We have another enquiry for a machine that squares stacks of empty plastic pallets ahead of a palletising robot. A truck driver sets a stack down, never quite straight, and the robot then misses its grip. The machine should carry the stack in on its own conveyor, square it on all four sides and pass it on to the cell's conveyor. The next stack should be able to wait on the machine meanwhile. We build these to order, about 20 a year, one per customer. No two halls are quite alike, so fitters must be able to shift and set things on site, and spares should come from catalogues.

Pallets are 1,200 x 1,000 x 145 mm and 20 kg, stacked eight high, with the 1,200 side across the conveyor. Any pallet may arrive 50 mm out of place, either way. Afterwards none may be more than 10 mm out of line with the others. Rate the conveyor for 400 kg. Pallets run with their underside 690 mm above the floor at both ends. Allow 20 seconds from a waiting stack to a squared and released one. The space is 2.2 m wide, 3.5 m long and 2.2 m high, and the floor takes 900 kg of machine without pallets.

There is 400 V three-phase with 800 W for us, and air at 6 bar. The line's cabinet holds the controls and inverters. The hall is dusty, 5 to 40 °C, with an uneven concrete floor. We need a stop button at the loading end and one at the exit, and after a stop a person must be able to free a jammed stack by hand. As for making it, we have the usual mills, lathes, saws, sheet metal, welding and paint, and suppliers for castings, forgings, mouldings, rubber, printed parts, gears and extrusions.

## Design

## What a crooked stack asks for

In the worst case every pallet must slide on the one below. The weights over the eight sliding faces add up to 36 pallets, so squaring takes 36 × 196 N × 0.3 = 2,120 N. A solid 400 kg block takes 400 × 9.81 × 0.3 = 1,180 N. The staggered stack sizes the squaring gear, and the block sizes the conveyor.

A stack is 8 × 145 = 1,160 mm high and reaches 1,850 mm above the floor. With pallets 50 mm out, it needs a passage of 1,300 mm.

## Getting the stack in, and out of the way of the next

| Choice | Taken | Rejected, and why |
|---|---|---|
| Conveyor | Two sections, each with its own drive | One long section would drag the waiting stack along |
| Sides | Two powered pushers | Fixed funnel rails: chain friction drives 160 kg with only 470 N, against 2,120 N |
| Ends | Four swinging flaps | Sliding pushers would stand in the stack's path |
| Cylinder bore | 80 mm | 63 mm gives 1,870 N at a pusher and 1,660 N at a pair of flaps |
| Portal | Slotted aluminium profile | 80 × 80 × 4 steel tube adds about 140 kg over 30 m and has no slots for setting |

The portal stands astride the conveyors, its lower rails passing under the beams. A sensor 1,058 mm ahead of the middle sees the waiting stack 134 mm before the front rollers' sweep. An upper pallet can lead the lowest by 100 mm, which would leave 34 mm. But a stack clear of the end covers already reaches at least 16 mm past the sensor, so at most 18 mm remain; with the sensor only 94 mm ahead of the sweep, that pallet would reach 6 mm into it.

## Chains that carry, and hold still sideways

Each section has two strands 1,000 mm apart. A duplex 10B chain with straight plates slides in a polyethylene strip, whose groove leaves it 0.33 mm a side against the pushers' thrust.

The load needs 1,180 N to slide and 160 N to reach 0.2 m/s in half a second, 1,340 N in all. The gearmotor gives 75 N m. On a 17-tooth sprocket of 43.2 mm pitch radius that is 1,740 N. At 44.5 rpm the chain runs at 12 m/min.

The motor sits on a cradle that two draw bolts lift to tension its chain. The strands dip through a window in each beam, over two wrap idlers and round the drive shaft. The wrap idlers slide in slots to take up wear. At the beam's ends, blocks beside each idler butt on the profile, so the chain's pull goes into the beam rather than into small screws.

## Pushing the sides

An 80 mm cylinder at 6 bar gives 3,020 N, or about 2,700 N after a tenth for seal friction. Its 80 mm stroke sets both positions. Closed, the faces are 1,204 mm apart.

Each pusher is two upright bars, a bridge and four brackets on round shafts. The lowest pallet slides under 140 kg and on the chains with 160 kg, so moving it takes 300 × 9.81 × 0.3 = 880 N, 488 mm below the cylinder. That is 430 N m, or 450 N m with the whole stack staggered in turn. Four shafts, with bushings 72 mm apart, share it as about 1,600 N each, or 3,100 N if the two on one side take it all, against a rating of 3,900 N. Profile rails would need machined seats; self-aligning bushings accept bent sheet.

A skewed stack can meet one bar only, 314 mm off the rod. If the 20 mm rod had to take the 470 N that slides a whole stack there, it would see 148 N m / 785 mm³ = 188 MPa. So the rod pushes through a ball face and a conical seat that slides on the bridge.

## Squaring the ends without blocking the path

Each flap turns about an upright axis and carries a free roller 265 mm out. Open, the rollers leave 1,351 mm between them. The roller rolls across the pallets as the flap swings in, where a fixed edge would scrape.

The cylinder pulls with 2,720 N on a 118 mm arm, 321 N m. Closed, the roller presses 239 mm from the pivot with 1,344 N. A pair gives 2,690 N, or 2,420 N after friction. Fully open the torque falls to 119 N m, where only the flap itself has to move.

If one pallet near the top takes the whole force, one arm carries 1,211 N at 244 mm from the tube's edge. Its 49 × 8 section sees 92 MPa, without counting the sheet's help.

## Materials and processes at 20 machines a year

Nothing here repays a mould or a die.

| Pieces | Material | Process and what it asks |
|---|---|---|
| Posts, rails, uprights, bars, beams | 6063-T6 | Sawn profile, few holes; slots do the rest |
| Plates, brackets, channels, housings | S235 | Laser and bend; inside radius 1.25 × thickness |
| Flaps, stands, loading guide | S235 | Sawn tube and cut sheet, welded; vents in closed tubes |
| End covers | DC01 | Laser, bend and weld |
| Wear strips, return rails | HDPE | Sawn bar, milled groove |
| Idlers, clevis pins | C45 | Turned |
| Caps, axles, spacers, float bushes | 11SMnPb30 | Turned |
| Thrust blocks | 5052-H32 | Faced to 14 mm so the cheeks lie flat |
| Roller sleeves | TPU | Sawn tube, bonded on steel |
| Guards | PC | Routed |

Bearings, cylinders, guide shafts, bushings, chains, sprockets, gearmotors, valves and sensors are catalogue parts, though the pusher cylinders are ordered with a longer rod thread. The idlers' bearings and the ball bushings are sealed against dust; the flap rollers' bearings must still be specified with seals.

## Air, wires and stopping

Each middle upright carries a valve terminal for three cylinders, so tubes stay short. Motor cables run in conduit along the floor and the beams. A terminal box at the rear connects to the line's cabinet.

Either stop button cuts motor torque, sets the brakes and vents every cylinder. Pushers and flaps can then be moved by hand. A soft-start valve brings the pressure back slowly.

## Putting it together and keeping it running

1. Set the stands on levelling feet, then fit the beams with their strips and rails.
2. Lift in the drives, fit the end idlers, then thread and tension the chains.
3. Build the portal round the conveyors, shim its posts level and anchor it.
4. Fit guides and pushers.
5. Slide in a good stack as the gauge, and hang the flaps to it.
6. Add electrics, guards and loading guide, then cycle at low pressure.

A worn strip is held by four screws, but its chain must come off first. The chains have riveted links, because a spring clip has no room in the groove.

## Check against the brief

| Target | Verdict |
|---|---|
| Eight pallets high | Met, with only 20 mm under the top rails |
| 50 mm out of place | To be tested: 75 mm a side at the open rollers. On the right, the loading guide's wedges first lead the lowest pallet to within 40 mm, which can carry an upper one 60 mm out to the left, 15 mm short of a roller. A guide 20 mm further in would carry it 80 mm out, against the roller |
| In line within 10 mm | To be tested. Across, 2 mm of gap and an estimated 1.5 mm of give each way make 7 mm, and the bars' bending at the lowest pallets can use up most of the rest. At 5 °C a pallet is about 3 mm narrower than at 20 °C, which makes 10 mm before any bending, so the float bushes must then be set 1.5 mm inward each. Along, the flaps' twist is still to be worked out |
| Next stack waits on the machine | To be tested: a stack set down clear of the end covers already covers the sensor, so it waits where it stands. The driver has only 18 mm to spare: further forward, an upper pallet that leads by 100 mm can stand in the rollers' sweep unseen. The infeed must be lengthened, for which the space leaves 430 mm |
| 400 kg | Met: 1,740 N against 1,340 N |
| Dust, 5 to 40 °C, uneven floor | To be tested in dust. The strips have room to grow and the conveyors have levelling feet. Steel shims, for up to 7 mm under each of the portal's posts and its foot bracket, aren't in the model yet; a floor further out needs longer anchors |
| Underside at 690 mm | Met: 689.7 mm, with levelling feet |
| 20 s | Met by calculation: 8 s in, 0.8 s pushers, 1.1 s flaps, 1.1 s opening; 11 s |
| 2.2 × 3.5 × 2.2 m | Met: 1.95 × 3.07 × 1.96 m, flaps open, without the air drop |
| 900 kg | Met on estimate: 660 kg, or nearer 750 kg adding piece by piece |
| 800 W | To be measured: 270 W at the chains for 400 kg. Two motors at full rating give 740 W before losses and would exceed it, so the line's controller must add up what the two inverters deliver and slow the chains at 600 W, which is still to be set with the inverters. Brakes and 24 V take 69 + 36 = 105 W, which leaves 95 W for the losses of the inverters and the 24 V supply. One full load starts at full speed if 45% of the 600 W reaches the chains; two at once need 2 × 236 = 472 W there, or 79%, merely to keep moving, so they may start and run more slowly |
| Two stop buttons, freeing by hand | Buttons met. Freeing is to be tested: the cylinders are vented, but the brakes hold the chains. Lifting them would gain nothing: a full stack takes 470 N to push, whether it slides on the chains or drags them along their strips. Pallets must come off the top first, until three are left at 3 × 196 N × 0.3 = 176 N; whether one person can draw them out under the top rails must be tried; if not, the rails must go up, within the 240 mm left |
| 20 a year, set on site | Met: slots and stock parts, no tooling. Catalogue spares are missed for strips, return rails, idlers, flap rollers, float bushes and pusher cylinders; the buyer must be asked whether these may be made to order |

Four weak spots remain. The flaps close by force, not on a stop, so the stack's place along the conveyor can shift by up to 12 mm, and some skew of the whole stack may remain; the buyer must say how much the robot's grip allows, and one pair of flaps may need a stop. The infeed's end covers stand 26 mm above the chains, so the driver must set stacks down clear of them. Between the covers and the flaps' sweep are 1,118 mm, and a stack with pallets 50 mm out both ways takes up 1,100 mm. If the lowest pallet jams, a pusher's full 3,020 N puts about 5,100 N on each bushing, above its rating, so larger bushings must be drawn in before release. And a taller pallet would need a taller portal.

design.py (build123d, millimetres) builds the pieces and their assembly, and ends with product, the parts list, where each made piece names the folder of its shop programs. Part 1 of 4:

FILE: design.py
"""Pallet stack squarer: a portal with two side pushers and four roller flaps, astride two twin-strand chain conveyors."""

import math
from collections import defaultdict
from contextlib import contextmanager

from build123d import *


# x runs across the conveyors, y along them; the origin is on the floor under the middle of the portal.
X, Y, Z = Vector(1, 0, 0), Vector(0, 1, 0), Vector(0, 0, 1)
BOTH = (-1, 1)
ON_BASE = (Align.CENTER, Align.CENTER, Align.MIN)
HANGING = (Align.CENTER, Align.CENTER, Align.MAX)

# Fasteners
CLEAR = {3: 3.4, 4: 4.5, 5: 5.5, 6: 6.6, 8: 9, 10: 11, 12: 13.5}
COARSE = {3: 0.5, 4: 0.7, 5: 0.8, 6: 1, 8: 1.25, 10: 1.5, 12: 1.75, 20: 2.5}
FLATS = {6: 10, 8: 13, 10: 16, 12: 18, 16: 24, 20: 30}
SINK = 2.24  # ISO 10642 head, in diameters
LEAD_IN, ROD_PITCH = 0.5, 1.5
TAPPING_SCREW, TAPPING_PILOT = (4.2, 13), 3.2  # ISO 7049

# Slotted profiles: (half width, depth) down one flank of a slot
CELL, CORE_D, PROFILE_R = 40, 6.8, 3
SLOT_8 = [(4.1, 0), (4.1, 4.5), (10.5, 4.5), (10.5, 7.5), (5, 13)]
SLOT_6 = [(3.1, 0), (3.1, 2), (6, 2), (6, 8.5)]
VOID = [(14, 15), (7.5, 8.5), (7.5, 2.2)]  # the hollow between two slots
SLOT_NUT_L = 20
LOCK_NUTS = {6: (5.2, 7), 8: (6.8, 9.2), 10: (8.4, 11.4)}  # ISO 7040: hexagon, overall

# Portal
WIDTH, LENGTH, HEIGHT, POST = 1900, 1500, 1950, 80
POST_X, POST_Y = (WIDTH - POST) / 2, (LENGTH - POST) / 2
INSIDE_X, INSIDE_Y = WIDTH / 2 - POST, LENGTH / 2 - POST
LOW_Z, TOP_Z = 475, HEIGHT - POST / 2
SILL_Z, LINTEL_Z = LOW_Z + POST / 2, HEIGHT - POST
UPRIGHT_L, UPRIGHT_Y = LINTEL_Z - SILL_Z, 450
INNER_X, OUTER_X = 700, INSIDE_X + CELL / 2
BAY_X, BAY_Y, BAY_SPAN = (INNER_X + OUTER_X) / 2, UPRIGHT_Y - CELL, OUTER_X - INNER_X
END_TAP = 24
CORNER, CORNER_T = 120, 8
CORNER_HOLES = [(20, 20), (20, 100), (60, 100), (100, 20), (100, 60)]
FOOT_W, FOOT_H, FOOT_TOE, FOOT_T, FOOT_WAIST = 130, 130, 60, 6, 60
FOOT_ROWS, FOOT_ANCHOR = (50, 110), (50, 43)
GUSSET, GUSSET_W, GUSSET_T, GUSSET_HOLE = 60, 38, 6, 35
GUARD_T, GUARD_GAP, GUARD_HOLE_D, GUARD_WASHER = 5, 2, 7.5, (6.4, 18, 1.6)
GUARD_Z, GUARD_H = (LOW_Z + TOP_Z) / 2, TOP_Z - LOW_Z + POST
GUARD_RAIL_HOLES, GUARD_POST_HOLE = (60, 560), 260
NAMEPLATE, NAMEPLATE_X, NAMEPLATE_Y = (100, 56, 1), -58, -1190

# Pallets
PALLET_W, PALLET_L, PALLET_H, PALLET_R = 1200, 1000, 145, 25
BLUE_PALLETS, PALE_PALLETS = 5, 3
STACK_TRAVEL, SHOW_TURN = [-1500, 400], 1440
FORK_X, FORK_Y, FORK_W, FORK_H, FORK_Z = 297, 250, 255, 78, 64
RECESS_W, RECESS_D, RIB_PITCH, RIBS, RIB_ROWS = 300, 12, 28, 10, ((124, 26), (13, 12))

# Flaps: x runs from the pivot to the roller, y toward the outer face
MID_Z = 1250
PIVOT_X, PIVOT_Y, FLAP_REACH, FLAP_SWING = 795, 645, 265, 96
FLAP_H, FLAP_T, FLAP_HEEL, FLAP_TOE, FLAP_LIP = 1080, 4, -20, 222, 32
WINDOW, WINDOW_X, WINDOW_WEB = (125, 385), 108, 150
TUBE_D, TUBE_WALL = 42, 5
ARM_T, ARM_BACK, LIP_RELIEF = 8, 28, 11
ARM_Z = FLAP_H / 2 - ARM_T
LUG_T, LUG_Z, LUG_R, LEVER = 8, 22, 24, (118, -18)
JOURNAL_D, JOURNAL_L, COLLAR_D, SPIGOT_L = 25, 32, 36, 35
BEARING_PLATE_T, BEARING_PLATE_EDGE = 12, 55
BEARING_Z = LINTEL_Z - BEARING_PLATE_T - MID_Z
POST_NOTCH = (INSIDE_X - PIVOT_X, INSIDE_Y - PIVOT_Y)
END_HOLES = [(POST_NOTCH[0] - GUSSET_HOLE - k * 60, POST_NOTCH[1] + 1.5 * CELL) for k in (0, 1)]
SIDE_HOLES = [(POST_NOTCH[0] + k * CELL, POST_NOTCH[1] - GUSSET_HOLE) for k in (0.5, 1.5)]
UCF205 = dict(bore=25, square=95, bolts=70, flange=14, boss=68, high=27, ring=34, width=34, total=36)
UCF206 = dict(bore=30, square=108, bolts=83, flange=14, boss=80, high=31, ring=41, width=38, total=40)
INSERT_SCREW = 4.5
COLLAR_L = BEARING_Z - UCF205["total"] - FLAP_H / 2
ROLLER_D, ROLLER_L, ROLLER_CORE, ROLLER_WALL = 60, 1044, 50, 2
CAP_L, CAP_RIM = 20, 3
B6002, B3202 = (15, 20.4, 32, 9), (15, 21.5, 35, 15.9)  # bore, inner ring, outside, width
ROLLER_FLOAT = 2  # end play, which takes up the scatter of the welded arms
ROLLER_GAP = ARM_Z - (ROLLER_L + ROLLER_FLOAT) / 2 - CAP_RIM
FLAP_ANGLE = math.asin((PIVOT_Y - PALLET_L / 2 - ROLLER_D / 2) / FLAP_REACH)

# Flap cylinders, ISO 15552 80 x 160 with trunnions on the head
FLAP_BORE, FLAP_STROKE, FLAP_ROD, BARREL, BARREL_NOSE, BARREL_CAP, PISTON_L = 80, 160, 25, 93, 24, 47, 34
BARREL_TUBE, BARREL_BOSS, BARREL_TAIL = 89, (45, 35), BARREL_NOSE - 2 * BARREL_CAP - PISTON_L - FLAP_STROKE
FLAP_PORTS, FLAP_GROOVES, BANJO = (BARREL_NOSE - 16, BARREL_TAIL + 28), 62, 14
PISTON_OUT = BARREL_NOSE - BARREL_CAP - PISTON_L
FLAP_ROD_L, FLAP_THREAD, FLAP_THREAD_L = 327, 20, 40
EYE_L, EYE_W, EYE_D, EYE_THREAD, PIN_D = 77, 25, 50, 33, 20  # ISO 8139
TRUNNION, TRUNNION_D, TRUNNION_X = 110, 20, 777
BLOCK, BLOCK_HOLES, BLOCK_Z = (65, 40, 23), 44, TRUNNION / 2 + 0.5
BUSH_D, BUSH_L = 23, 20  # ISO 3547
CYLINDER_PLATE, CYLINDER_WINDOW, PLATE_ROWS = (BAY_SPAN + CELL, 200, 8), (136, 100), 120
CLIP_D, CLIP_OUTSIDE, CLIP_GAP, CLIP_T, CLIP_GROOVE = 12, 23, 10.4, 1.3, 1.4  # DIN 6799
PIN_HEAD, PIN_TIP, WASHER_16 = (26, 5), 16, (17, 30, 3)
CLEVIS_GRIP = 2 * (LUG_Z + LUG_T) + 1
CLIP_Z = CLEVIS_GRIP + WASHER_16[2] + 0.5
SPACER_L = LUG_Z - EYE_W / 2 - 0.5

# Side pushers
PUSH_X, PUSH_STROKE, BAR_L = PALLET_W / 2 + 2, 80, 1080
GUIDE_DZ = 330
CHANNEL_H, CHANNEL_T, CHANNEL_L, CHANNEL_LEG = 130, 5, 268, 40
CHANNEL_X = INNER_X - CELL / 2
END_PLATE, END_PLATE_ROWS = (80, 100, 5), 70
GUIDE_D, GUIDE_HEIGHT = 25, 35
SUPPORT, SUPPORT_HEAD, SUPPORT_FOOT, SUPPORT_HOLES, SUPPORT_SCREW, SUPPORT_SUNK = (20, 84, 60), 44, 14, 64, 52, 7
SUPPORTS = (CELL / 2, CHANNEL_L - SUPPORT[0] / 2)
GUIDE_L = SUPPORTS[1] - SUPPORTS[0] + SUPPORT[0]
CARRIAGE, CARRIAGE_HOLES, CARRIAGE_TAP, CARRIAGE_X = (60, 78, 65), (40, 60), 18, (743, 815)
BRACKET_L, BRACKET_H, BRACKET_HEAD, BRACKET_T, BRACKET_ROWS = 258, 150, 280, 6, 220
BRACKET_Y = BAY_Y - CHANNEL_T - CARRIAGE[2]
BAR_Y = BRACKET_Y - BRACKET_T - CELL / 2
BRIDGE_H, BRIDGE_T, BRIDGE_CROWN, BRIDGE_STEP, BRIDGE_ANGLE = 170, 8, 190, 24, 20
BRIDGE_DEPTH, BRIDGE_RIB_T, BRIDGE_RIB_Z = 50, 6, 73
FLOAT_D, FLOAT_FLANGE, FLOAT_SIDE, FLOAT_END = 22, (40, 14), 1, 1.5
FLOAT_SWAY, FLOAT_RECESS, SPANNER_HOLE = 4, (21, 6.5), (4, 4, 1.2)
BALL_SEAT, BALL_SEAT_MOUTH, BALL_SEAT_SLOPE, BALL_R = (28, 44, 9.5), 43, math.radians(30), 32  # DIN 6319 D
BALL_SEAT_APEX = BALL_SEAT[2] - BALL_SEAT_MOUTH / 2 * math.tan(BALL_SEAT_SLOPE)
BALL_Z = BALL_SEAT_APEX + BALL_R / math.cos(BALL_SEAT_SLOPE)
PUSH_BORE, PUSH_ROD, PUSH_BODY, PUSH_BOLTS, PUSH_PISTON, PUSH_CAP = 80, 20, 96, 72, 22, 16  # ISO 21287
PUSH_BODY_L = 2 * PUSH_CAP + PUSH_PISTON + PUSH_STROKE
PUSH_PORTS, PUSH_GROOVES, PUSH_TAP = (10, PUSH_BODY_L - 10), 24, 18
PUSH_ROD_L, PUSH_THREAD, PUSH_THREAD_L = 160, 16, 32
BASE_PLATE = (116, 170, 10)

# Chain ISO 606 10B with straight plates
PITCH, CHAIN_ROLLER, CHAIN_H, CHAIN_INSIDE, CHAIN_ROWS, CHAIN_PLATES = 15.875, 10.16, 14.7, 9.65, 16.59, 3.3
TEETH, TOOTH_W, SPROCKET_D = 17, 9, 93
PITCH_R = PITCH / 2 / math.sin(math.pi / TEETH)
KEY_W, KEY_H, KEY_L, KEY_SEAT = 8, 7, 28, 4  # DIN 6885

# Conveyors: y of the end idlers, the drive shaft and the stands
INFEED = dict(name="Infeed", ends=(-2101, -725), drive=-1625, stands=(-1975, -793))
STATION = dict(name="Station", ends=(-635, 884), drive=-130, stands=(-533, 627))
STRAND_X = 500
BEAM_W, BEAM_H, BEAM_Z, BEAM_DECK, BEAM_SLOTS, BEAM_SETBACK = 70, 120, 560, 105, (30, 60, 90), 32
BEAM_WALL, BEAM_FLOOR, DECK_T, DECK_RIB, TRACK_W = 2.5, 15, 4, (12, 8), 44
BEAM_WINDOW, BEAM_WINDOW_R = (46, 220), 8
STRIP_W, STRIP_T, STRIP_PITCH, STRIP_SUNK = 43.6, 10, 40, 1
STRIP_GROOVE, STRIP_FLANK, STRIP_FLARE = 33.5, 4, (20, 2)
STRIP_GAP = 5  # at each end, room to grow toward the thrust blocks
RETURN_W, RETURN_H, RETURN_GROOVE, RETURN_SCREWS, BEAM_SOLE = 48, 16, 27, (80, 19), 3
RETURN_START, RETURN_RAILS = BEAM_WINDOW[1] / 2 + 5, {-1: ("Short return rail", 325), 1: ("Long return rail", 750)}
CHAIN_TOP = BEAM_Z + BEAM_DECK + STRIP_T + CHAIN_H
END_R, WRAP_R, IDLER_W, RIB_W, RIM_DROP = 30, 45, 30, 8.6, 9.5
IDLER_Z = CHAIN_TOP - CHAIN_H / 2 - END_R
WRAP_Y, WRAP_Z = 60, 540
CHEEK_T, CHEEK_NOSE, CHEEK_TOP, CHEEK_BACK, CHEEK_SCREW, COVERED_HALF = 6, 34, 32, 60, 47, 56
AXLE_D, AXLE_TAP, STUD_D = 20, 18, 16
THRUST_T, THRUST_Z, THRUST_R = 14, (-44, 31), 30  # faced to thickness, so that the cheeks lie flat on the beam
IDLER_GAP = BEAM_W - 2 * THRUST_T
AXLE_SHOULDER, STUD_SHOULDER = (IDLER_GAP - B3202[3]) / 2, (BEAM_W - B3202[3]) / 2
TENSIONER, STUD_RISE, TENSIONER_BOLTS, TENSION_TRAVEL = (64, 56, 15), 10, 36, (-6, 8)  # two links of chain; fully taken up, its runs pass 3 mm apart
CLAMP_PLATE, WASHER = (70, 24, 3), (8.4, 21, 4)
STUD_COLLAR = STUD_SHOULDER - TENSIONER[2]
COVER_T, COVER_L, COVER_Z, COVER_NOSE = 2, 104, (550, 716), 45

# Drives
SHAFT_D, SHAFT_L, SHAFT_Z = 30, 1168, 360
HOUSING_L, HOUSING_T, HOUSING_LEG, HOUSING_Z = 240, 6, 106, 300
HOUSING_X = STRAND_X + BEAM_W / 2 + HOUSING_T
CROSS_L, CROSS_T, ANGLE_H, ANGLE_W, ANGLE_HOLE = 1070, 4, 90, 52, 34
FLAT_H, FLAT_Z = 66, 348
ANGLE_BOLTS, FLAT_BOLTS, TRAY_BOLT = [(475, 488), (475, 528)], [(500, 333), (500, 363)], (455, FLAT_Z)
LID_X, LID_W, LID_T, LID_LIP, LID_SCREW, LID_SLOT = HOUSING_X - HOUSING_LEG, HOUSING_L - 12, 2, 28, 16, SHAFT_D + 6
TRAY_LIP, TRAY_EAR = 40, (6, 40, 62)
CRADLE_X, CRADLE_W, CRADLE_T, CRADLE_Z, CRADLE_TRAVEL = 340, 180, 6, (322, 534), 16
CRADLE_BOLTS, CRADLE_ROWS = [CRADLE_X + s * 70 for s in BOTH], (FLAT_Z, 508)
CRADLE_PLAY, SHIM = 2, 30
JACKS, JACK_LUG, JACK_Z = [CRADLE_X + s * 45 for s in BOTH], (32, 50, 10), 408
MOTOR_Z, MOTOR_X, MOTOR_HEIGHT, MOTOR_FEET, MOTOR_FOOT_T = SHAFT_Z + 7.5 * PITCH, 355, 90, 110, 12
MOTOR_D, MOTOR_L, GEARBOX_L, OUTPUT_D, OUTPUT_L, OUTPUT_INSIDE = 138, 245, 140, 25, 52, 50
MOTOR_BOX, MOTOR_BOX_X, MOTOR_GLAND, GEARBOX_TOP = (108, 100, 55), -185, (-264, 88), 62
SHELF_W, SHELF_T = 150, 8
MOTOR_CHAIN_X = 450
SIMPLEX = dict(rows=(0,), hub=60, start=-4.5, end=25.5, key=10.5, screw=16)
DUPLEX = dict(rows=(-CHAIN_ROWS / 2, CHAIN_ROWS / 2), hub=69, start=-13, end=32, key=15, screw=24)

# Stands and loading guide
LEG, TIE, STAND_WALL, TIE_WALL, TIE_Z = 80, 60, 2.5, 2, (185, 445)
SOLE_Z, SOLE_T, HEAD_T, HEAD_L, HEAD_HOLES, VENT_D = 90, 12, 8, 160, (62, 102), 5
LEG_Z = SOLE_Z + SOLE_T
PAD, PAD_ANCHOR, STEM_L, ANCHOR_H = (120, 150, 6), (35, 52), 140, 22
FENCE_X, FENCE_Y, FENCE_L, FENCE_TOP, FENCE_LEGS, FENCE_CAP_T = 680, -1510, 1110, 710, 940, 3
STAY, STAY_HOLES, STAY_OFFSET = (80, 50, 6), (30, 62), 28
WEDGE_L, WEDGE_H, WEDGE_BASE, WEDGE_TOP, WEDGE_T, WEDGE_PITCH = 200, 105, 68, 36, 3, 435

# Fits: clearance comes off the shaft
SLIP, SEAT_SHOULDER = 0.2, 2
SPIGOT_FIT, JOURNAL_FIT, PIN_FIT = TUBE_D - 2 * TUBE_WALL - 0.4, JOURNAL_D - 0.02, PIN_D - 0.05
CAP_FIT, STUD_FIT = ROLLER_CORE - 2 * ROLLER_WALL - 0.3, STUD_D - 0.05
ROLLER_SEAT, IDLER_SEAT = B6002[2] - 0.02, B3202[2] - 0.02  # N7, for the rings that turn
AXLE_FIT = B3202[0] - 0.03  # f7, for the rings that stand
AXLE_L = IDLER_GAP - 0.3  # short, so that the thrust blocks clamp spacer and ring

# Air and electrics
SENSOR_PLATE, SENSOR_SCREWS, SENSOR_OFFSET, SENSOR, SENSOR_HOLES = (100, 40, 4), 22, 62, (21, 32, 12.5), 25.4
TOP_SENSOR_X, REAR_SENSOR_X, BEAM_SENSOR_Y = 556, 245, (175, 405)
TOP_BRACKET, TOP_BRACKET_T, TOP_BRACKET_SCREW, TOP_SENSOR_OUT = (44, 64, 105), 3, 28, 82
INFEED_SENSOR_Y = (-1400, -1120)
VALVE_PLATE, VALVE_Z, VALVE_Y, VALVE_ROWS = (170, 200, 6), 1020, 110, 170
VALVE_BASE, VALVE_FOOT, VALVE_PITCH, VALVE_H, VALVE_PORTS = (84, 190, 30), 8, 28, 32, 28
VALVE_STATIONS = [k * VALVE_PITCH for k in range(3)]
VALVE_INPUTS = [(x, y) for y in (-32, -56) for x in (-30, -10, 10, 30)]
VALVE_FEEDS, VALVE_FEED_END = 56, VALVE_ROWS / 2 + 2
FITTING_H, REED = 5, (26, 5, 5)
REGULATOR_X, REGULATOR_OUT, REGULATOR_DROP, REGULATOR_PORT, REGULATOR_HOLES = 635, 34, 85, 42, 62
SOFT_START, SOFT_START_X, WALL_BRACKET_T = (44, 64, 52), 650, 4
G14_D, G14_PITCH, G14_L, OUTLET = 13.2, 1.337, 8, (18, 32, 18)  # ISO 228 G1/4
BOX, BOX_X, BOX_Z, BOX_WALL, BOX_BOSSES, DIN_ROWS = (240, 400, 110), 700, 430, 4, (216, 376), (-125, -20, 125)
BOX_SCREWS = (150, CELL, 0, LOW_Z - BOX_Z)
SEALING_WASHER = (8, 18, 1.5)
DIN_RAIL, DIN_GRIP = (35, 7.5), 5  # EN 60715
DIN_MODULES = {"Terminal row": ((0,), 0, (190, 50, 45)), "Motor protector": ((-43, 43), 1, (45, 90, 80)), "Circuit breaker": ((-10,), 1, (18, 90, 70)),
               "Brake breaker": ((10,), 1, (18, 90, 70)), "Remote IO module": ((-52,), 2, (100, 100, 60)), "Brake contactor": ((12, 32), 2, (18, 85, 65)),
               "Safety relay": ((88,), 2, (23, 100, 90))}
GLAND_Z, INLET_Z, BRAKE_WIRE_Z, CONDUIT_GLAND, LEAD_PITCH = 30, 78, 18, 32, 4
GLANDS = {"station": ("Conduit gland", 80, GLAND_Z), "infeed": ("Conduit gland", 48, GLAND_Z), "sensors": ("Sensor gland", 16, GLAND_Z), "left": ("Cable gland", -16, GLAND_Z),
          "right": ("Cable gland", -48, GLAND_Z), "air": ("Cable gland", -80, GLAND_Z),
          "earth": ("Cable gland", 84, INLET_Z), "infeed stop": ("Cable gland", 52, INLET_Z), "stop": ("Cable gland", -84, INLET_Z)}
CONNECTORS = {"Line connector": (32, 8), "Control connector": (25, -42)}  # thread and place
STOP_BOX, STOP_Z, STOP_ROWS, STOP_FOOT, STOP_GLAND = (68, 68, 53), 1200, 90, 4, (56, 22)
STOP_PAD, INFEED_STOP_Y = (STOP_BOX[0] - 8, STOP_ROWS + 30, 8), -1995
EARTH_X, EARTH_Y, EARTH_LUG = 570, (560, -505, -850), (12, 24, 2)
AIR, CONDUIT, MOTOR_CABLE = (8, "#2c6fd0 plastic"), (21, "black plastic"), (9, "black rubber")
BUS, LEAD, WIRE, CORES, EARTH = (7, "grey rubber"), (3, "black rubber"), (2, "blue plastic"), (5, "black plastic"), (5, "#8fb82a plastic")
LOOM = (9, "black plastic")  # the single wires from a connector
UNDER_RAILS = LOW_Z - POST / 2 - 5
CABLE_BEND, AIR_DROP = 3.4, 2300
CABLE_TIE, CONDUIT_TIE_Y, ANGLE_TIES = (2.5, "black plastic"), -1330, (25, LID_X - LID_T - 1.5)


# ---------------------------------------------------------------- sketches that several pieces share

def bend_radius(t):
    return 1.25 * t


def span(x0, y0, x1, y1):
    return [(x0, y0), (x1, y0), (x1, y1), (x0, y1)]


def outline(points, radius=0):
    """A closed polygon, its corners rounded."""
    turning = sum(a[0] * b[1] - a[1] * b[0] for a, b in zip(points, points[1:] + points[:1]))
    with BuildSketch() as sketch:
        Polygon(*(points if turning > 0 else points[::-1]), align=None)
        if radius:
            fillet(sketch.vertices(), radius)
    return sketch.sketch


def mirrored(half):
    """The points of an outline that is symmetric about its y axis."""
    return half + [(-x, y) for x, y in reversed(half)]


def bent(points, t):
    """The section of a bent sheet: one face runs through the points, and the metal lies to its left."""
    near = [Vector(*p) for p in points]
    ways = [(b - a).normalized() for a, b in zip(near, near[1:])]
    left = [Z.cross(w) for w in ways]
    far = [p + (a + b) * (t / (1 + a.dot(b))) for p, a, b in zip(near, left[:1] + left, left + left[-1:])]
    with BuildSketch() as sketch:
        add(outline([(p.X, p.Y) for p in near + far[::-1]]))
        for k in range(1, len(near) - 1):
            inner, outer = (far[k], near[k]) if ways[k - 1].cross(ways[k]).Z > 0 else (near[k], far[k])
            for corner, radius in ((inner, bend_radius(t)), (outer, bend_radius(t) + t)):
                fillet(sketch.vertices().sort_by_distance(corner)[0], radius)
    return sketch.sketch


def slot_points(flank):
    return [(-w, d) for w, d in flank] + flank[::-1]


def profile_section(nx, ny):
    """40 series profile with 8 mm slots, nx by ny cells."""
    skin, hollow = [], []
    for along, out, cells, deep in ((X, -Y, nx, ny), (Y, X, ny, nx), (-X, Y, nx, ny), (-Y, -X, ny, nx)):
        face = out * (deep * CELL / 2)
        skin.append(face - along * (cells * CELL / 2))
        for k in range(cells):
            skin += [face + along * ((k - (cells - 1) / 2) * CELL + w) - out * d for w, d in slot_points(SLOT_8)]
        if cells > 1:
            hollow += [face + along * w - out * d for w, d in slot_points(VOID)] + [(along + out) * VOID[0][0]] * (deep - 1)
    with BuildSketch() as sketch:
        add(outline([(p.X, p.Y) for p in skin]))
        fillet(sketch.vertices().sort_by_distance((0, 0, 0))[-4:], PROFILE_R)
        if hollow:
            add(outline([(p.X, p.Y) for p in hollow]), mode=Mode.SUBTRACT)
        with GridLocations(CELL, CELL, nx, ny):
            Circle(CORE_D / 2, mode=Mode.SUBTRACT)
        with GridLocations(nx * CELL - 10, ny * CELL - 10, 2, 2):
            Rectangle(5, 5, mode=Mode.SUBTRACT)
    return sketch.sketch


def beam_section():
    """Chain beam: a track on top, the return run inside, three 6 mm slots a side and an 8 mm slot below."""
    half, track = BEAM_W / 2, TRACK_W / 2
    wall, rib = half - BEAM_WALL, half - SLOT_6[-1][1] - 2
    skin = SLOT_8[::-1] + [(half, 0)] + [(half - d, z + w) for z in BEAM_SLOTS for w, d in slot_points(SLOT_6)]
    skin += [(half, BEAM_H - 4), (half - 4, BEAM_H), (track, BEAM_H), (track, BEAM_DECK)]
    room = [(6, BEAM_FLOOR), (13, 8.5), (13, BEAM_SOLE), (wall, BEAM_SOLE)]
    for z in BEAM_SLOTS:
        room += [(wall, z - 8.5), (rib, z - 8.5), (rib, z + 8.5), (wall, z + 8.5)]
    room[-2:] = [(rib, BEAM_DECK - DECK_T), (DECK_RIB[0] / 2, BEAM_DECK - DECK_T), (DECK_RIB[0] / 2, BEAM_DECK - DECK_RIB[1])]
    with BuildSketch() as sketch:
        add(outline(mirrored(skin)))
        add(outline(mirrored(room)), mode=Mode.SUBTRACT)
        for s in BOTH:
            add(outline(span(s * rib, BEAM_SLOTS[-1] + 8.5, s * wall, BEAM_H - 5)), mode=Mode.SUBTRACT)
    return sketch.sketch


def grid(dx, dy, x=0, y=0):
    return [(x + i * dx / 2, y + j * dy / 2) for i in BOTH for j in BOTH]


def turned(points, chamfered=()):
    """The half section (radius, z) of a round piece, with a lead-in at the corners of those numbers."""
    with BuildSketch() as sketch:
        add(outline(points))
        for k in chamfered:
            chamfer(sketch.vertices().sort_by_distance((*points[k], 0))[0], LEAD_IN)
    return Plane.XZ * sketch.sketch


def profile(nx, ny, length):
    with BuildPart() as part:
        extrude(profile_section(nx, ny), length)
    return part.part


def box_tube(side, length, wall=STAND_WALL):
    with BuildPart() as part:
        with BuildSketch():
            RectangleRounded(side, side, 2 * wall)
            RectangleRounded(side - 2 * wall, side - 2 * wall, wall, mode=Mode.SUBTRACT)
        extrude(amount=length)
    return part.part


def ring(bore, outside, length):
    with BuildPart() as part:
        with BuildSketch():
            Circle(outside / 2)
            Circle(bore / 2, mode=Mode.SUBTRACT)
        extrude(amount=length)
    return part.part


# ---------------------------------------------------------------- portal

def make_post():
    return profile(2, 2, HEIGHT)


def make_cross_rail():
    return profile(2, 2, 2 * INSIDE_X)


def upright_holes():
    return [(-CELL / 2, INSIDE_Y + s * UPRIGHT_Y + k * CELL / 2) for s in BOTH for k in BOTH]


def make_side_rail():
    with BuildPart() as part:
        extrude(profile_section(2, 2), 2 * INSIDE_Y)
        with Locations(Plane.XZ), Locations(upright_holes()):
            Hole(CLEAR[8] / 2)
    return part.part


def make_middle_upright():
    """Takes the pusher cylinder's thrust."""
    return profile(2, 2, UPRIGHT_L)


def make_upright():
    return profile(1, 2, UPRIGHT_L)


def make_outer_upright():
    with BuildPart() as part:
        extrude(profile_section(1, 2), UPRIGHT_L)
        with Locations((0, 0, 0), (0, 0, UPRIGHT_L)), GridLocations(0, CELL, 1, 2):
            Cylinder(8 / 2, 2 * END_TAP, mode=Mode.SUBTRACT)  # M8
    return part.part


def make_corner_plate():
    with BuildPart() as part:
        extrude(outline([(0, 0), (CORNER, 0), (CORNER, POST), (POST, POST), (POST, CORNER), (0, CORNER)], 4), CORNER_T)
        with Locations(CORNER_HOLES):
            Hole(CLEAR[8] / 2)
    return part.part


def make_foot_bracket():
    with BuildPart() as part:
        extrude(Plane.YZ * bent([(0, FOOT_H), (0, 0), (FOOT_TOE, 0)], FOOT_T), FOOT_W / 2, both=True)
        for s in BOTH:
            shoulder = outline([(s * FOOT_W / 2, FOOT_WAIST), (s * FOOT_W / 2, FOOT_H), (s * POST / 2, FOOT_H)])
            extrude(Plane.XZ * shoulder, FOOT_TOE, both=True, mode=Mode.SUBTRACT)
        with Locations(Plane.XZ), Locations([(s * CELL / 2, z) for s in BOTH for z in FOOT_ROWS]):
            Hole(CLEAR[8] / 2)
        with Locations([(s * FOOT_ANCHOR[0], FOOT_ANCHOR[1]) for s in BOTH]):
            Hole(CLEAR[10] / 2)
    return part.part


def make_bearing_plate():
    (x, y), edge = POST_NOTCH, -BEARING_PLATE_EDGE
    with BuildPart() as part:
        extrude(outline([(edge, edge), (x + POST - 2, edge), (x + POST - 2, y - 1), (x - 1, y - 1), (x - 1, y + POST), (edge, y + POST)], 4), BEARING_PLATE_T)
        with Locations(END_HOLES + SIDE_HOLES):
            Hole(CLEAR[8] / 2)
        with GridLocations(UCF205["bolts"], UCF205["bolts"], 2, 2):
            Hole(10 / 2)
    return part.part


def guard_holes():
    rails = [(y, s * (TOP_Z - CELL / 2 - GUARD_Z)) for y in GUARD_RAIL_HOLES for s in BOTH]
    return rails + [(POST_Y - CELL / 2, s * GUARD_POST_HOLE) for s in BOTH]


def make_guard():
    end, top = LENGTH / 2 - GUARD_GAP, GUARD_H / 2 - GUARD_GAP
    upper = [(end, top - CORNER), (end - CORNER, top - CORNER), (end - CORNER, top), (GUARD_GAP, top)]
    with BuildPart() as part:
        extrude(outline(upper + [(x, -y) for x, y in reversed(upper)], 6), GUARD_T)
        with Locations(guard_holes()):
            Hole(GUARD_HOLE_D / 2)
    return part.part


def make_nameplate():
    with BuildPart() as part:
        with BuildSketch():
            RectangleRounded(*NAMEPLATE[:2], 3)
        extrude(amount=NAMEPLATE[2])
    return part.part


# ---------------------------------------------------------------- side pushers

def support_holes(x=0):
    return [(x, s * SUPPORT_HOLES / 2) for s in BOTH]


def make_guide_channel():
    """Its web carries the two shaft supports; its legs stand between the two uprights."""
    half, flat = CHANNEL_H / 2, CHANNEL_H / 2 - CHANNEL_T - bend_radius(CHANNEL_T) - 3
    with BuildPart() as part:
        extrude(Plane.YZ * bent([(-half, CHANNEL_LEG), (-half, 0), (half, 0), (half, CHANNEL_LEG)], CHANNEL_T), CHANNEL_L)
        for x0, x1 in ((0, CELL + 3), (BAY_SPAN - 3, CHANNEL_L)):
            for s in BOTH:
                extrude(outline(span(x0, s * flat, x1, s * half)), CHANNEL_LEG, mode=Mode.SUBTRACT)
        with Locations([p for x in SUPPORTS for p in support_holes(x)]):
            Hole(CLEAR[8] / 2)
    return part.part


def make_channel_end():
    with BuildPart() as part:
        Box(*END_PLATE, align=ON_BASE)
        with GridLocations(CELL, END_PLATE_ROWS, 2, 2):
            Hole(CLEAR[8] / 2)
    return part.part


def carriage_holes():
    return [p for x in CARRIAGE_X for p in grid(*CARRIAGE_HOLES, x - PUSH_X)]


def make_pusher_bar():
    return profile(1, 1, BAR_L)


def make_pusher_bracket():
    upper = [(BRACKET_L, BRACKET_H / 2), (CELL, BRACKET_H / 2), (CELL, BRACKET_HEAD / 2), (2, BRACKET_HEAD / 2)]
    with BuildPart() as part:
        extrude(outline(upper + [(x, -y) for x, y in reversed(upper)], 5), BRACKET_T)
        with Locations(carriage_holes() + [(CELL / 2, s * BRACKET_ROWS / 2) for s in BOTH]):
            Hole(CLEAR[8] / 2)
    return part.part


def bridge_line(tip):
    knee = BRIDGE_CROWN + BRIDGE_STEP / math.tan(math.radians(BRIDGE_ANGLE))
    return mirrored([(-tip, BRIDGE_STEP), (-knee, BRIDGE_STEP), (-BRIDGE_CROWN, 0)])


def bridge_section():
    return bent(bridge_line(BAR_Y + CELL / 2), BRIDGE_T)


def make_pusher_bridge():
    with BuildPart() as part:
        extrude(Plane.XZ * bridge_section(), BRIDGE_H / 2, both=True)
        with GridLocations(2 * BAR_Y, PLATE_ROWS, 2, 2):
            Hole(CLEAR[8] / 2)
        with BuildSketch():
            SlotCenterToCenter(2 * FLOAT_SWAY, FLOAT_D + 2 * FLOAT_SIDE)  # room to swivel on the float bush
        extrude(amount=BRIDGE_T, mode=Mode.SUBTRACT)
    return part.part


def make_bridge_rib():
    """Two of them, stitch-welded behind the bridge, make it a channel"""
    tip = BAR_Y + CELL / 4
    with BuildPart() as part:
        with BuildSketch() as plan:
            add(outline([(x, y + BRIDGE_T / 2) for x, y in bridge_line(tip)] + [(tip, BRIDGE_DEPTH), (-tip, BRIDGE_DEPTH)]))
            fillet(plan.vertices().group_by(Axis.Y)[-1], 10)
            add(bridge_section(), mode=Mode.SUBTRACT)
        extrude(amount=BRIDGE_RIB_T)
    return part.part


def make_float_bush():
    """Screwed onto the piston rod and locked by its nut. Its greased ball face pushes a conical seat that slides on the bridge,
    so that the pusher may yaw by 5 degrees on a skewed stack without bending the rod"""
    (flange, high), tip, (pin, deep, point) = FLOAT_FLANGE, -BRIDGE_T - FLOAT_END, SPANNER_HOLE
    with BuildPart() as part:
        revolve(turned(span(0, 0, flange / 2, high), (2,)), Axis.Z)
        with Locations((0, 0, BALL_Z)):
            Sphere(BALL_R, mode=Mode.INTERSECT)
        revolve(turned(span(0, tip, FLOAT_D / 2, high), (1,)), Axis.Z)
        with Locations((0, 0, high)):
            CounterBoreHole(PUSH_THREAD / 2, FLOAT_RECESS[0] / 2, FLOAT_RECESS[1])
        with Locations((0, 0, high - deep)), Locations(spanner_holes()):
            Cylinder(pin / 2, deep, align=ON_BASE, mode=Mode.SUBTRACT)
            Cone(0, pin / 2, point, align=HANGING, mode=Mode.SUBTRACT)
    return part.part


def spanner_holes():
    return [(s * (FLOAT_D + FLOAT_FLANGE[0]) / 4, 0) for s in BOTH]


def make_cylinder_base():
    with BuildPart() as part:
        with BuildSketch():
            RectangleRounded(*BASE_PLATE[:2], 4)
        extrude(amount=BASE_PLATE[2])
        with GridLocations(CELL, PLATE_ROWS, 2, 2):
            Hole(CLEAR[8] / 2)
        with Locations((0, 0, BASE_PLATE[2])), GridLocations(PUSH_BOLTS, PUSH_BOLTS, 2, 2):
            CounterSinkHole(CLEAR[10] / 2, SINK * 10 / 2, counter_sink_angle=90)
    return part.part


# ---------------------------------------------------------------- flaps

def make_flap_sheet():
    """Its lip ends between the two arms, and is welded to them."""
    face = TUBE_D / 2 + FLAP_T
    with BuildPart() as part:
        extrude(bent([(FLAP_TOE, face - FLAP_LIP), (FLAP_TOE, face), (FLAP_HEEL, face)], FLAP_T), FLAP_H / 2, both=True)
        with BuildSketch(Plane.XZ), Locations((WINDOW_X, 0)), GridLocations(0, WINDOW[1] + WINDOW_WEB, 1, 2):
            RectangleRounded(*WINDOW, 5)
        extrude(amount=-face, mode=Mode.SUBTRACT)
        with Locations(*[(FLAP_TOE, 0, s * FLAP_H / 2) for s in BOTH]):
            Box(2 * LIP_RELIEF, 2 * FLAP_LIP, 2 * ARM_T, mode=Mode.SUBTRACT)
    return part.part


def make_pivot_tube():
    with BuildPart() as part:
        add(ring(TUBE_D - 2 * TUBE_WALL, TUBE_D, 2 * ARM_Z))
        with BuildSketch(Plane.XZ), Locations((0, 2 * SPIGOT_L)):
            Circle(VENT_D / 2)  # vent for welding
        extrude(amount=TUBE_D, mode=Mode.SUBTRACT)
    return part.part


def make_pivot_pin():
    spigot, journal, top = SPIGOT_FIT / 2, JOURNAL_FIT / 2, COLLAR_L + JOURNAL_L
    with BuildPart() as part:
        revolve(turned([(0, -SPIGOT_L), (spigot, -SPIGOT_L), (spigot, 0), (COLLAR_D / 2, 0), (COLLAR_D / 2, COLLAR_L),
                        (journal, COLLAR_L), (journal, top), (0, top)], (1, 4, 6)), Axis.Z)
    return part.part


def make_flap_arm():
    """Caps the pivot tube and the sheet's lip, and carries the roller; the sheet's weld backs the web beside its bore."""
    r = TUBE_D / 2
    with BuildPart() as part:
        with BuildSketch() as plan:
            add(outline(span(-r - 4, -ARM_BACK, FLAP_REACH + r, r)))
            fillet(plan.vertices(), r - 1)
        extrude(amount=ARM_T)
        Hole(r - TUBE_WALL)
        with Locations((FLAP_REACH, 0)):
            Hole(CLEAR[8] / 2)
    return part.part


def make_flap_lug():
    """Drilled before welding: a jig pin keeps the two lugs in line, and the clevis pin has play for the rest."""
    r, (x, y) = TUBE_D / 2, LEVER
    with BuildPart() as part:
        with BuildSketch() as plan:
            add(outline([(r / 2, r), (r / 2, -r), (x + LUG_R, y - LUG_R - 5), (x + LUG_R, r)]))
            fillet(plan.vertices().sort_by(Axis.Y)[0], LUG_R)
            Circle(r, mode=Mode.SUBTRACT)
        extrude(amount=LUG_T)
        with Locations(LEVER):
            Hole((PIN_D + SLIP) / 2)
    return part.part


def make_roller_tube():
    return ring(ROLLER_CORE - 2 * ROLLER_WALL, ROLLER_CORE, ROLLER_L)


def make_roller_sleeve():
    return ring(ROLLER_CORE, ROLLER_D, ROLLER_L)


def make_roller_cap():
    seat, plug = ROLLER_SEAT / 2, CAP_FIT / 2
    with BuildPart() as part:
        revolve(turned([(seat, 0), (ROLLER_CORE / 2, 0), (ROLLER_CORE / 2, -CAP_RIM), (plug, -CAP_RIM), (plug, -CAP_L),
                        (seat - SEAT_SHOULDER, -CAP_L), (seat - SEAT_SHOULDER, -B6002[3]), (seat, -B6002[3])], (0, 1, 4)), Axis.Z)
    return part.part


def make_roller_pin():
    seat, tip = AXLE_FIT / 2, -B6002[3] - ROLLER_FLOAT - 1
    with BuildPart() as part:
        revolve(turned([(0, ROLLER_GAP), (AXLE_D / 2, ROLLER_GAP), (AXLE_D / 2, 0), (seat, 0), (seat, tip), (0, tip)], (1, 4)), Axis.Z)
        Hole(8 / 2)
    return part.part


def make_clevis_pin():
    r, tip, groove, end = PIN_FIT / 2, PIN_TIP / 2, -CLIP_Z - CLIP_GROOVE, -CLIP_Z - 5
    with BuildPart() as part:
        revolve(turned([(0, PIN_HEAD[1]), (PIN_HEAD[0] / 2, PIN_HEAD[1]), (PIN_HEAD[0] / 2, 0), (r, 0), (r, -CLEVIS_GRIP), (tip, -CLEVIS_GRIP), (tip, -CLIP_Z),
                        (CLIP_D / 2, -CLIP_Z), (CLIP_D / 2, groove), (tip, groove), (tip, end), (0, end)], (1, 4, 10)), Axis.Z)
    return part.part


def make_eye_spacer():
    with BuildPart() as part:
        revolve(turned(span((PIN_D + SLIP) / 2, 0, PIN_HEAD[0] / 2, SPACER_L), (1, 2)), Axis.Z)
    return part.part


def block_screws():
    return grid(BLOCK_HOLES, 2 * BLOCK_Z + BLOCK[2], TRUNNION_X - BAY_X)


def make_cylinder_plate():
    with BuildPart() as part:
        with BuildSketch():
            RectangleRounded(*CYLINDER_PLATE[:2], 4)
            RectangleRounded(*CYLINDER_WINDOW, 4, mode=Mode.SUBTRACT)
        extrude(amount=CYLINDER_PLATE[2])
        with GridLocations(BAY_SPAN, PLATE_ROWS, 2, 2):
            Hole(CLEAR[8] / 2)
        with Locations(block_screws()):
            Hole(8 / 2)
    return part.part


def make_trunnion_block():
    with BuildPart() as part:
        Box(*BLOCK, align=HANGING)
        CounterSinkHole(BUSH_D / 2, BUSH_D / 2 + LEAD_IN, counter_sink_angle=90)
        with Locations(Plane.XZ), Locations([(s * BLOCK_HOLES / 2, -BLOCK[2] / 2) for s in BOTH]):
            Hole(CLEAR[8] / 2)
    return part.part


# ---------------------------------------------------------------- conveyors

def beam_length(conveyor):
    return conveyor["ends"][1] - conveyor["ends"][0] - 2 * BEAM_SETBACK


def beam_window_at(conveyor):
    return conveyor["drive"] - conveyor["ends"][0] - BEAM_SETBACK


def strip_screws(conveyor):
    """The strip is fixed at its middle only, and grows toward both ends when warm."""
    return [beam_length(conveyor) / 2 + k * STRIP_PITCH for k in (-1.5, -0.5, 0.5, 1.5)]


def strip_holes(conveyor):
    return [x - STRIP_GAP for x in strip_screws(conveyor)]


def return_screws(conveyor, e):
    """Across and along the beam, for the return rail toward that end."""
    return [(y, beam_window_at(conveyor) + e * (RETURN_START + x)) for x, y in return_pilots()]


def return_pilots():
    return [(RETURN_SCREWS[0], s * RETURN_SCREWS[1]) for s in BOTH]


def beam(conveyor):
    with BuildPart() as part:
        extrude(beam_section(), beam_length(conveyor))
        with BuildSketch(Plane.XZ), Locations((0, beam_window_at(conveyor))):
            RectangleRounded(*BEAM_WINDOW, BEAM_WINDOW_R)
        extrude(amount=-BEAM_FLOOR - 1, mode=Mode.SUBTRACT)
        with BuildSketch(Plane.XZ.offset(-BEAM_DECK)), Locations(*[(0, z) for z in strip_screws(conveyor)]):
            Circle(5 / 2)
        extrude(amount=DECK_RIB[1], mode=Mode.SUBTRACT)
        with BuildSketch(Plane.XZ), Locations(*[p for e in BOTH for p in return_screws(conveyor, e)]):
            Circle(CLEAR[4] / 2)
        extrude(amount=-BEAM_SOLE, mode=Mode.SUBTRACT)
    return part.part


def make_infeed_beam():
    return beam(INFEED)


def make_station_beam():
    return beam(STATION)


def strip_flank(length):
    """One side of the chain's groove, flared at both ends."""
    (run, flare), half = STRIP_FLARE, STRIP_GROOVE / 2
    return [(0, half + flare), (run, half), (length - run, half), (length, half + flare)]


def wear_strip(conveyor):
    """Its flanks guide the chain's outer plates, below the pin ends, within 0.5 mm against the pushers' thrust."""
    length = beam_length(conveyor) - 2 * STRIP_GAP
    flank = strip_flank(length)
    with BuildPart() as part:
        with Locations((0, 0, STRIP_FLANK)):
            Box(length, STRIP_W, STRIP_T + STRIP_FLANK, align=(Align.MIN, Align.CENTER, Align.MAX))
        extrude(outline(flank + [(x, -y) for x, y in reversed(flank)]), STRIP_FLANK, mode=Mode.SUBTRACT)
        with Locations(*[(x, 0) for x in strip_holes(conveyor)]):
            CounterSinkHole(CLEAR[5] / 2, SINK * 5 / 2 + STRIP_SUNK, counter_sink_angle=90)
    return part.part


def make_infeed_strip():
    return wear_strip(INFEED)


def make_station_strip():
    return wear_strip(STATION)


def return_rail(length):
    """Straddles the ridge inside the beam, and carries the chain's return run where it sags"""
    with BuildPart() as part:
        extrude(Plane.XZ * outline([(0, 0), (length, 0), (length - RETURN_H, RETURN_H), (RETURN_H, RETURN_H)]), RETURN_W / 2, both=True)
        Box(2 * length, RETURN_GROOVE, BEAM_FLOOR - BEAM_SOLE, align=ON_BASE, mode=Mode.SUBTRACT)
        with Locations(return_pilots()):
            Hole(TAPPING_PILOT / 2)
    return part.part


def make_short_return_rail():
    return return_rail(RETURN_RAILS[-1][1])


def make_long_return_rail():
    return return_rail(RETURN_RAILS[1][1])


def make_thrust_block():
    """Leads the chain's pull from the idler's axle into the end of the beam, and closes the nip beside the chain to 4.6 mm"""
    with BuildPart() as part:
        with BuildSketch() as side:
            add(outline(span(-BEAM_SETBACK, THRUST_Z[0], BEAM_SETBACK, THRUST_Z[1])))
            fillet(side.vertices().group_by(Axis.X)[-1], THRUST_R)
        extrude(amount=THRUST_T)
        Hole(CLEAR[8] / 2)
    return part.part


def cheek_holes():
    return [(-CHEEK_SCREW, BEAM_Z + z - IDLER_Z) for z in BEAM_SLOTS[::2]]


def make_idler_cheek():
    low = BEAM_Z - IDLER_Z
    with BuildPart() as part:
        with BuildSketch() as side:
            add(outline([(-CHEEK_BACK, low), (0, low), (CHEEK_NOSE, -CHEEK_NOSE / 2), (CHEEK_NOSE, CHEEK_TOP), (-CHEEK_BACK, CHEEK_TOP)]))
            fillet(side.vertices().group_by(Axis.X)[-1], CHEEK_TOP)
        extrude(amount=CHEEK_T)
        Hole(CLEAR[8] / 2)
        with Locations(cheek_holes()):
            Hole(CLEAR[6] / 2)
    return part.part


def idler_radii(pitch_radius):
    """Rib and rim. The straight plates lie as chords, 8.4 inside the end idler's pitch circle, and clear its rim by 1.1."""
    return pitch_radius - CHAIN_ROLLER / 2, pitch_radius - RIM_DROP


def idler(pitch_radius):
    """Two ribs carry the chain's rollers; the bearing is pressed against a shoulder."""
    (rib, rim), seat, half = idler_radii(pitch_radius), IDLER_SEAT / 2, IDLER_W / 2
    ribs = [p for z in DUPLEX["rows"] for p in ((rim, z - RIB_W / 2), (rib, z - RIB_W / 2), (rib, z + RIB_W / 2), (rim, z + RIB_W / 2))]
    with BuildPart() as part:
        revolve(turned([(seat, half), (seat, -B3202[3] / 2), (seat - SEAT_SHOULDER, -B3202[3] / 2), (seat - SEAT_SHOULDER, -half), (rim, -half), *ribs, (rim, half)], (0,)), Axis.Z)
    return part.part


def make_end_idler():
    return idler(END_R)


def make_wrap_idler():
    return idler(WRAP_R)


def make_idler_axle():
    seat = AXLE_FIT / 2
    with BuildPart() as part:
        revolve(turned([(0, 0), (AXLE_D / 2, 0), (AXLE_D / 2, AXLE_SHOULDER), (seat, AXLE_SHOULDER), (seat, AXLE_L), (0, AXLE_L)], (1, 4)), Axis.Z)
        Hole(CORE_D / 2)
        with Locations((0, 0, 0), (0, 0, AXLE_L)):
            Cylinder(8 / 2, 2 * AXLE_TAP, mode=Mode.SUBTRACT)
    return part.part


def make_axle_spacer():
    with BuildPart() as part:
        revolve(turned(span((B3202[0] + SLIP) / 2, 0, AXLE_D / 2, AXLE_SHOULDER), (1, 2)), Axis.Z)
    return part.part


def make_tension_block():
    """It reaches well below its stud, to spread the idler's 83 N m at peak torque: about 115 MPa in the housing's web"""
    with BuildPart() as part:
        with Locations((0, -STUD_RISE)):
            Box(*TENSIONER, align=HANGING)
        CounterSinkHole(STUD_D / 2, STUD_D / 2 + LEAD_IN, counter_sink_angle=90)
        with Locations([(s * TENSIONER_BOLTS / 2, 0) for s in BOTH]):
            Hole(8 / 2)
    return part.part


def make_wrap_stud():
    """Plug-welded into the tension block from behind"""
    shank, seat, low, top = STUD_FIT / 2, AXLE_FIT / 2, 4 - TENSIONER[2], STUD_COLLAR + B3202[3] - 0.2
    with BuildPart() as part:
        revolve(turned([(0, low), (shank, low), (shank, 0), (AXLE_D / 2, 0), (AXLE_D / 2, STUD_COLLAR), (seat, STUD_COLLAR), (seat, top), (0, top)], (1, 6)), Axis.Z)
        Hole(CORE_D / 2)
        with Locations((0, 0, top)):
            Hole(8 / 2, AXLE_TAP)
    return part.part


def make_end_cover():
    """The face and top of a cover. The face lies on z = 0, and y is up from the idler's axle."""
    low, top = (z - IDLER_Z for z in COVER_Z)
    with BuildPart() as part:
        extrude(Plane.YZ * bent([(low, 0), (top, 0), (top, COVER_L)], COVER_T), BEAM_W / 2 + CHEEK_T, both=True)
    return part.part


def make_cover_side():
    low, top = (z - IDLER_Z for z in COVER_Z)
    with BuildPart() as part:
        extrude(outline(span(COVER_NOSE - COVER_L, low, COVER_NOSE, top), bend_radius(COVER_T) + COVER_T), COVER_T)
        with Locations(cheek_holes()):
            Hole(CLEAR[6] / 2)
    return part.part


def covered_axles():
    return [(0, s * (IDLER_Z - BEAM_Z - BEAM_H / 2)) for s in BOTH]


def make_covered_cheek():
    """The cheek under an end cover: its axle screw is countersunk, and it serves either side."""
    with BuildPart() as part:
        with BuildSketch():
            add(outline(span(-CHEEK_BACK, -COVERED_HALF, CHEEK_NOSE, COVERED_HALF), 6))
        extrude(amount=CHEEK_T)
        with Locations([(-CHEEK_SCREW, z - BEAM_H / 2) for z in BEAM_SLOTS[::2]]):
            Hole(CLEAR[6] / 2)
        with Locations((0, 0, CHEEK_T)), Locations(covered_axles()):
            CounterSinkHole(CLEAR[8] / 2, SINK * 8 / 2, counter_sink_angle=90)
    return part.part


def make_drive_housing():
    """Its outer face lies on z = 0, with the origin on the shaft and y up."""
    half = HOUSING_L / 2
    with BuildPart() as part:
        section = bent([(-half, HOUSING_LEG), (-half, 0), (half, 0), (half, HOUSING_LEG)], HOUSING_T)
        extrude(Plane.XZ.offset(SHAFT_Z - BEAM_Z) * section, BEAM_Z - HOUSING_Z)
        Hole(SHAFT_D / 2 + 5)
        with GridLocations(UCF206["bolts"], UCF206["bolts"], 2, 2):
            Hole(CLEAR[10] / 2)
        with Locations(Plane.YZ), Locations([(z - SHAFT_Z, HOUSING_X - x) for x, z in [*ANGLE_BOLTS, *FLAT_BOLTS, TRAY_BOLT]]):
            Hole(CLEAR[8] / 2)
        with BuildSketch(), Locations((0, WRAP_Z - SHAFT_Z)), GridLocations(2 * WRAP_Y + sum(TENSION_TRAVEL), 0, 2, 1), GridLocations(TENSIONER_BOLTS, 0, 2, 1):
            SlotCenterToCenter(TENSION_TRAVEL[1] - TENSION_TRAVEL[0], CLEAR[8])
        extrude(amount=HOUSING_T, mode=Mode.SUBTRACT)
    return part.part


def housing_lid(highest_shaft):
    """Closes a housing toward the middle, and lifts off over the shafts. Its outer face lies on z = 0, its lip on y = 0."""
    low, ear = HOUSING_Z - BEAM_Z + 5, HOUSING_L / 2 + ANGLE_W - 4
    with BuildPart() as part:
        extrude(Plane.YZ * bent([(low, 0), (LID_T, 0), (LID_T, LID_T + LID_LIP)], LID_T), LID_W / 2, both=True)
        extrude(Plane.XZ * outline(span(-ear, LID_T + bend_radius(LID_T) + 2, ear, LID_T + LID_LIP), 4), -LID_T)
        with BuildSketch(), Locations((0, low)):
            SlotCenterToCenter(2 * (highest_shaft - BEAM_Z - low), LID_SLOT, rotation=90)
        extrude(amount=LID_T, mode=Mode.SUBTRACT)
        with Locations(Plane.XZ), Locations([(s * (HOUSING_L / 2 + ANGLE_HOLE), LID_T + LID_SCREW) for s in BOTH]):
            Hole(CLEAR[6] / 2)
    return part.part


def make_housing_lid():
    return housing_lid(SHAFT_Z)


def make_motor_chain_lid():
    return housing_lid(round(MOTOR_Z + CRADLE_TRAVEL / 2))

def make_drip_tray():
    """Closes a housing from below; its lip backs the lid. Its underside lies on z = 0, and x runs outward"""
    half, (ear_from, ear_to, ear_h) = HOUSING_L / 2 - HOUSING_T, TRAY_EAR
    with BuildPart() as part:
        extrude(Plane.XZ * bent([(0, TRAY_LIP), (0, 0), (HOUSING_LEG - HOUSING_T - 2, 0)], LID_T), half - 7, both=True)
        extrude(Plane.YZ.offset(ear_from) * bent([(-half, ear_h), (-half, 0), (half, 0), (half, ear_h)], LID_T), ear_to - ear_from)
        with Locations(Plane.XZ), Locations((TRAY_BOLT[0] - LID_X, TRAY_BOLT[1] - HOUSING_Z)):
            Hole(CLEAR[8] / 2)
    return part.part


def make_clamp_plate():
    with BuildPart() as part:
        with BuildSketch():
            RectangleRounded(*CLAMP_PLATE[:2], 3)
        extrude(amount=CLAMP_PLATE[2])
        with Locations([(s * TENSIONER_BOLTS / 2, 0) for s in BOTH]):
            Hole(CLEAR[8] / 2)
    return part.part


def make_cross_angle():
    """Its web lies on z = 0 and its top on y = 0. The holes let the motor sit at either end."""
    bolts = ANGLE_BOLTS + [(x, CRADLE_ROWS[1]) for x in CRADLE_BOLTS]
    with BuildPart() as part:
        extrude(Plane.YZ * bent([(-ANGLE_H, 0), (0, 0), (0, ANGLE_W)], CROSS_T), CROSS_L / 2, both=True)
        with Locations([(s * x, z - BEAM_Z) for s in BOTH for x, z in bolts]):
            Hole(CLEAR[8] / 2)
        with Locations(Plane.XZ), Locations([(s * STRAND_X, ANGLE_HOLE) for s in BOTH]):
            Hole(CLEAR[8] / 2)
        with Locations(Plane.XZ), Locations([(s * x, ANGLE_HOLE) for s in BOTH for x in JACKS]):
            Hole(CLEAR[10] / 2)
        with Locations(Plane.XZ), Locations([(s * (LID_X + LID_SCREW), ANGLE_HOLE) for s in BOTH]):
            Hole(CLEAR[6] / 2)
    return part.part


def make_cross_flat():
    bolts = [*FLAT_BOLTS, TRAY_BOLT] + [(x, FLAT_Z) for x in CRADLE_BOLTS]
    with BuildPart() as part:
        with BuildSketch():
            RectangleRounded(CROSS_L, FLAT_H, 3)
        extrude(amount=CROSS_T)
        with Locations([(s * x, z - FLAT_Z) for s in BOTH for x, z in bolts]):
            Hole(CLEAR[8] / 2)
    return part.part


def make_cradle_cheek():
    with BuildPart() as part:
        with BuildSketch():
            add(outline(span(-CRADLE_W / 2, 0, CRADLE_W / 2, CRADLE_Z[1] - CRADLE_Z[0]), 4))
            with Locations(*[(x - CRADLE_X, z - CRADLE_Z[0]) for x in CRADLE_BOLTS for z in CRADLE_ROWS]):
                SlotCenterToCenter(CRADLE_TRAVEL, CLEAR[8], rotation=90, mode=Mode.SUBTRACT)
        extrude(amount=CRADLE_T)
    return part.part


def make_cradle_shelf():
    with BuildPart() as part:
        with Locations((0, -CRADLE_PLAY / 2)):
            Box(SHELF_W, HOUSING_L - 2 * CRADLE_T - CRADLE_PLAY, SHELF_T, align=ON_BASE)
        with GridLocations(MOTOR_FEET, MOTOR_FEET, 2, 2):
            Hole(8 / 2)
    return part.part


def make_jack_lug():
    with BuildPart() as part:
        Box(*JACK_LUG, align=(Align.CENTER, Align.MIN, Align.MIN))
        fillet(part.edges().filter_by(Axis.Z).group_by(Axis.Y)[-1], 6)
        with Locations((0, ANGLE_HOLE)):
            Hole(10 / 2)
    return part.part


def key_places():
    return -STRAND_X - DUPLEX["key"], MOTOR_CHAIN_X + SIMPLEX["key"], STRAND_X + DUPLEX["key"]


def make_drive_shaft():
    with BuildPart() as part:
        Cylinder(SHAFT_D / 2, SHAFT_L, rotation=(0, 90, 0))
        chamfer(part.edges().filter_by(GeomType.CIRCLE), 2 * LEAD_IN)
        with BuildSketch(Plane.XY.offset(SHAFT_D / 2)), Locations(*[(x, 0) for x in key_places()]):
            SlotOverall(KEY_L, KEY_W)
        extrude(amount=-KEY_SEAT, mode=Mode.SUBTRACT)
    return part.part


# ---------------------------------------------------------------- stands and loading guide

def make_leg():
    return box_tube(LEG, BEAM_Z - HEAD_T - LEG_Z)


def make_stand_tie():
    with BuildPart() as part:
        add(box_tube(TIE, 2 * STRAND_X - LEG, TIE_WALL))
        with BuildSketch(Plane.XZ), Locations((0, TIE)):
            Circle(VENT_D / 2)  # vent for welding
        extrude(amount=TIE, mode=Mode.SUBTRACT)
    return part.part


def make_leg_head():
    with BuildPart() as part:
        extrude(outline(span(-LEG / 2, -LEG / 2, HEAD_L - LEG / 2, LEG / 2), 5), HEAD_T)
        with Locations([(x, 0) for x in HEAD_HOLES]):
            Hole(CLEAR[8] / 2)
    return part.part


def make_leg_sole():
    with BuildPart() as part:
        with BuildSketch():
            RectangleRounded(LEG, LEG, 5)
        extrude(amount=SOLE_T)
        Hole(20 / 2)
    return part.part


def make_guide_beam():
    with BuildPart() as part:
        add(box_tube(LEG, FENCE_L))
        with BuildSketch(Plane.XZ), Locations((0, FENCE_L / 2)):
            Circle(VENT_D / 2)  # vent for welding
        extrude(amount=LEG, mode=Mode.SUBTRACT)
    return part.part


def make_guide_leg():
    return box_tube(LEG, FENCE_TOP - LEG - LEG_Z)


def make_guide_cap():
    with BuildPart() as part:
        with BuildSketch():
            RectangleRounded(LEG, LEG, 5)
        extrude(amount=FENCE_CAP_T)
    return part.part


def make_guide_stay():
    """Leads the side thrust of a stack from a guide leg into the conveyor's beam"""
    length, width, t = STAY
    with BuildPart() as part:
        extrude(Plane.XZ * bent([(0, FENCE_X - STRAND_X - (LEG + BEAM_W) / 2), (0, 0), (length, 0)], t), width / 2, both=True)
        with Locations([(x, 0) for x in STAY_HOLES]):
            Hole(CLEAR[6] / 2)
    return part.part


def make_wedge_body():
    """The back and both ends of a lead-in wedge; the back lies on z = 0, y is up."""
    half, high = WEDGE_L / 2, WEDGE_H - WEDGE_T
    with BuildPart() as part:
        extrude(Plane.XZ * bent([(-half, WEDGE_BASE), (-half, 0), (half, 0), (half, WEDGE_BASE)], WEDGE_T), -high)
        with BuildSketch(Plane.YZ) as end:
            add(outline([(0, 0), (high, 0), (high, WEDGE_TOP), (0, WEDGE_BASE)]))
            fillet(end.vertices().sort_by_distance((high, WEDGE_TOP, 0))[0], bend_radius(WEDGE_T) + 1)
        extrude(amount=half, both=True, mode=Mode.INTERSECT)
    return part.part


def make_wedge_face():
    high = WEDGE_H - WEDGE_T
    with BuildPart() as part:
        extrude(Plane.YZ * bent([(0, WEDGE_BASE), (high, WEDGE_TOP), (high, 0)], WEDGE_T), WEDGE_L / 2, both=True)
    return part.part


def sensor_holes():
    """The sensor may look along the plate or across it."""
    return [p for s in BOTH for p in ((SENSOR_OFFSET + s * SENSOR_HOLES / 2, 0), (SENSOR_OFFSET, s * SENSOR_HOLES / 2))]
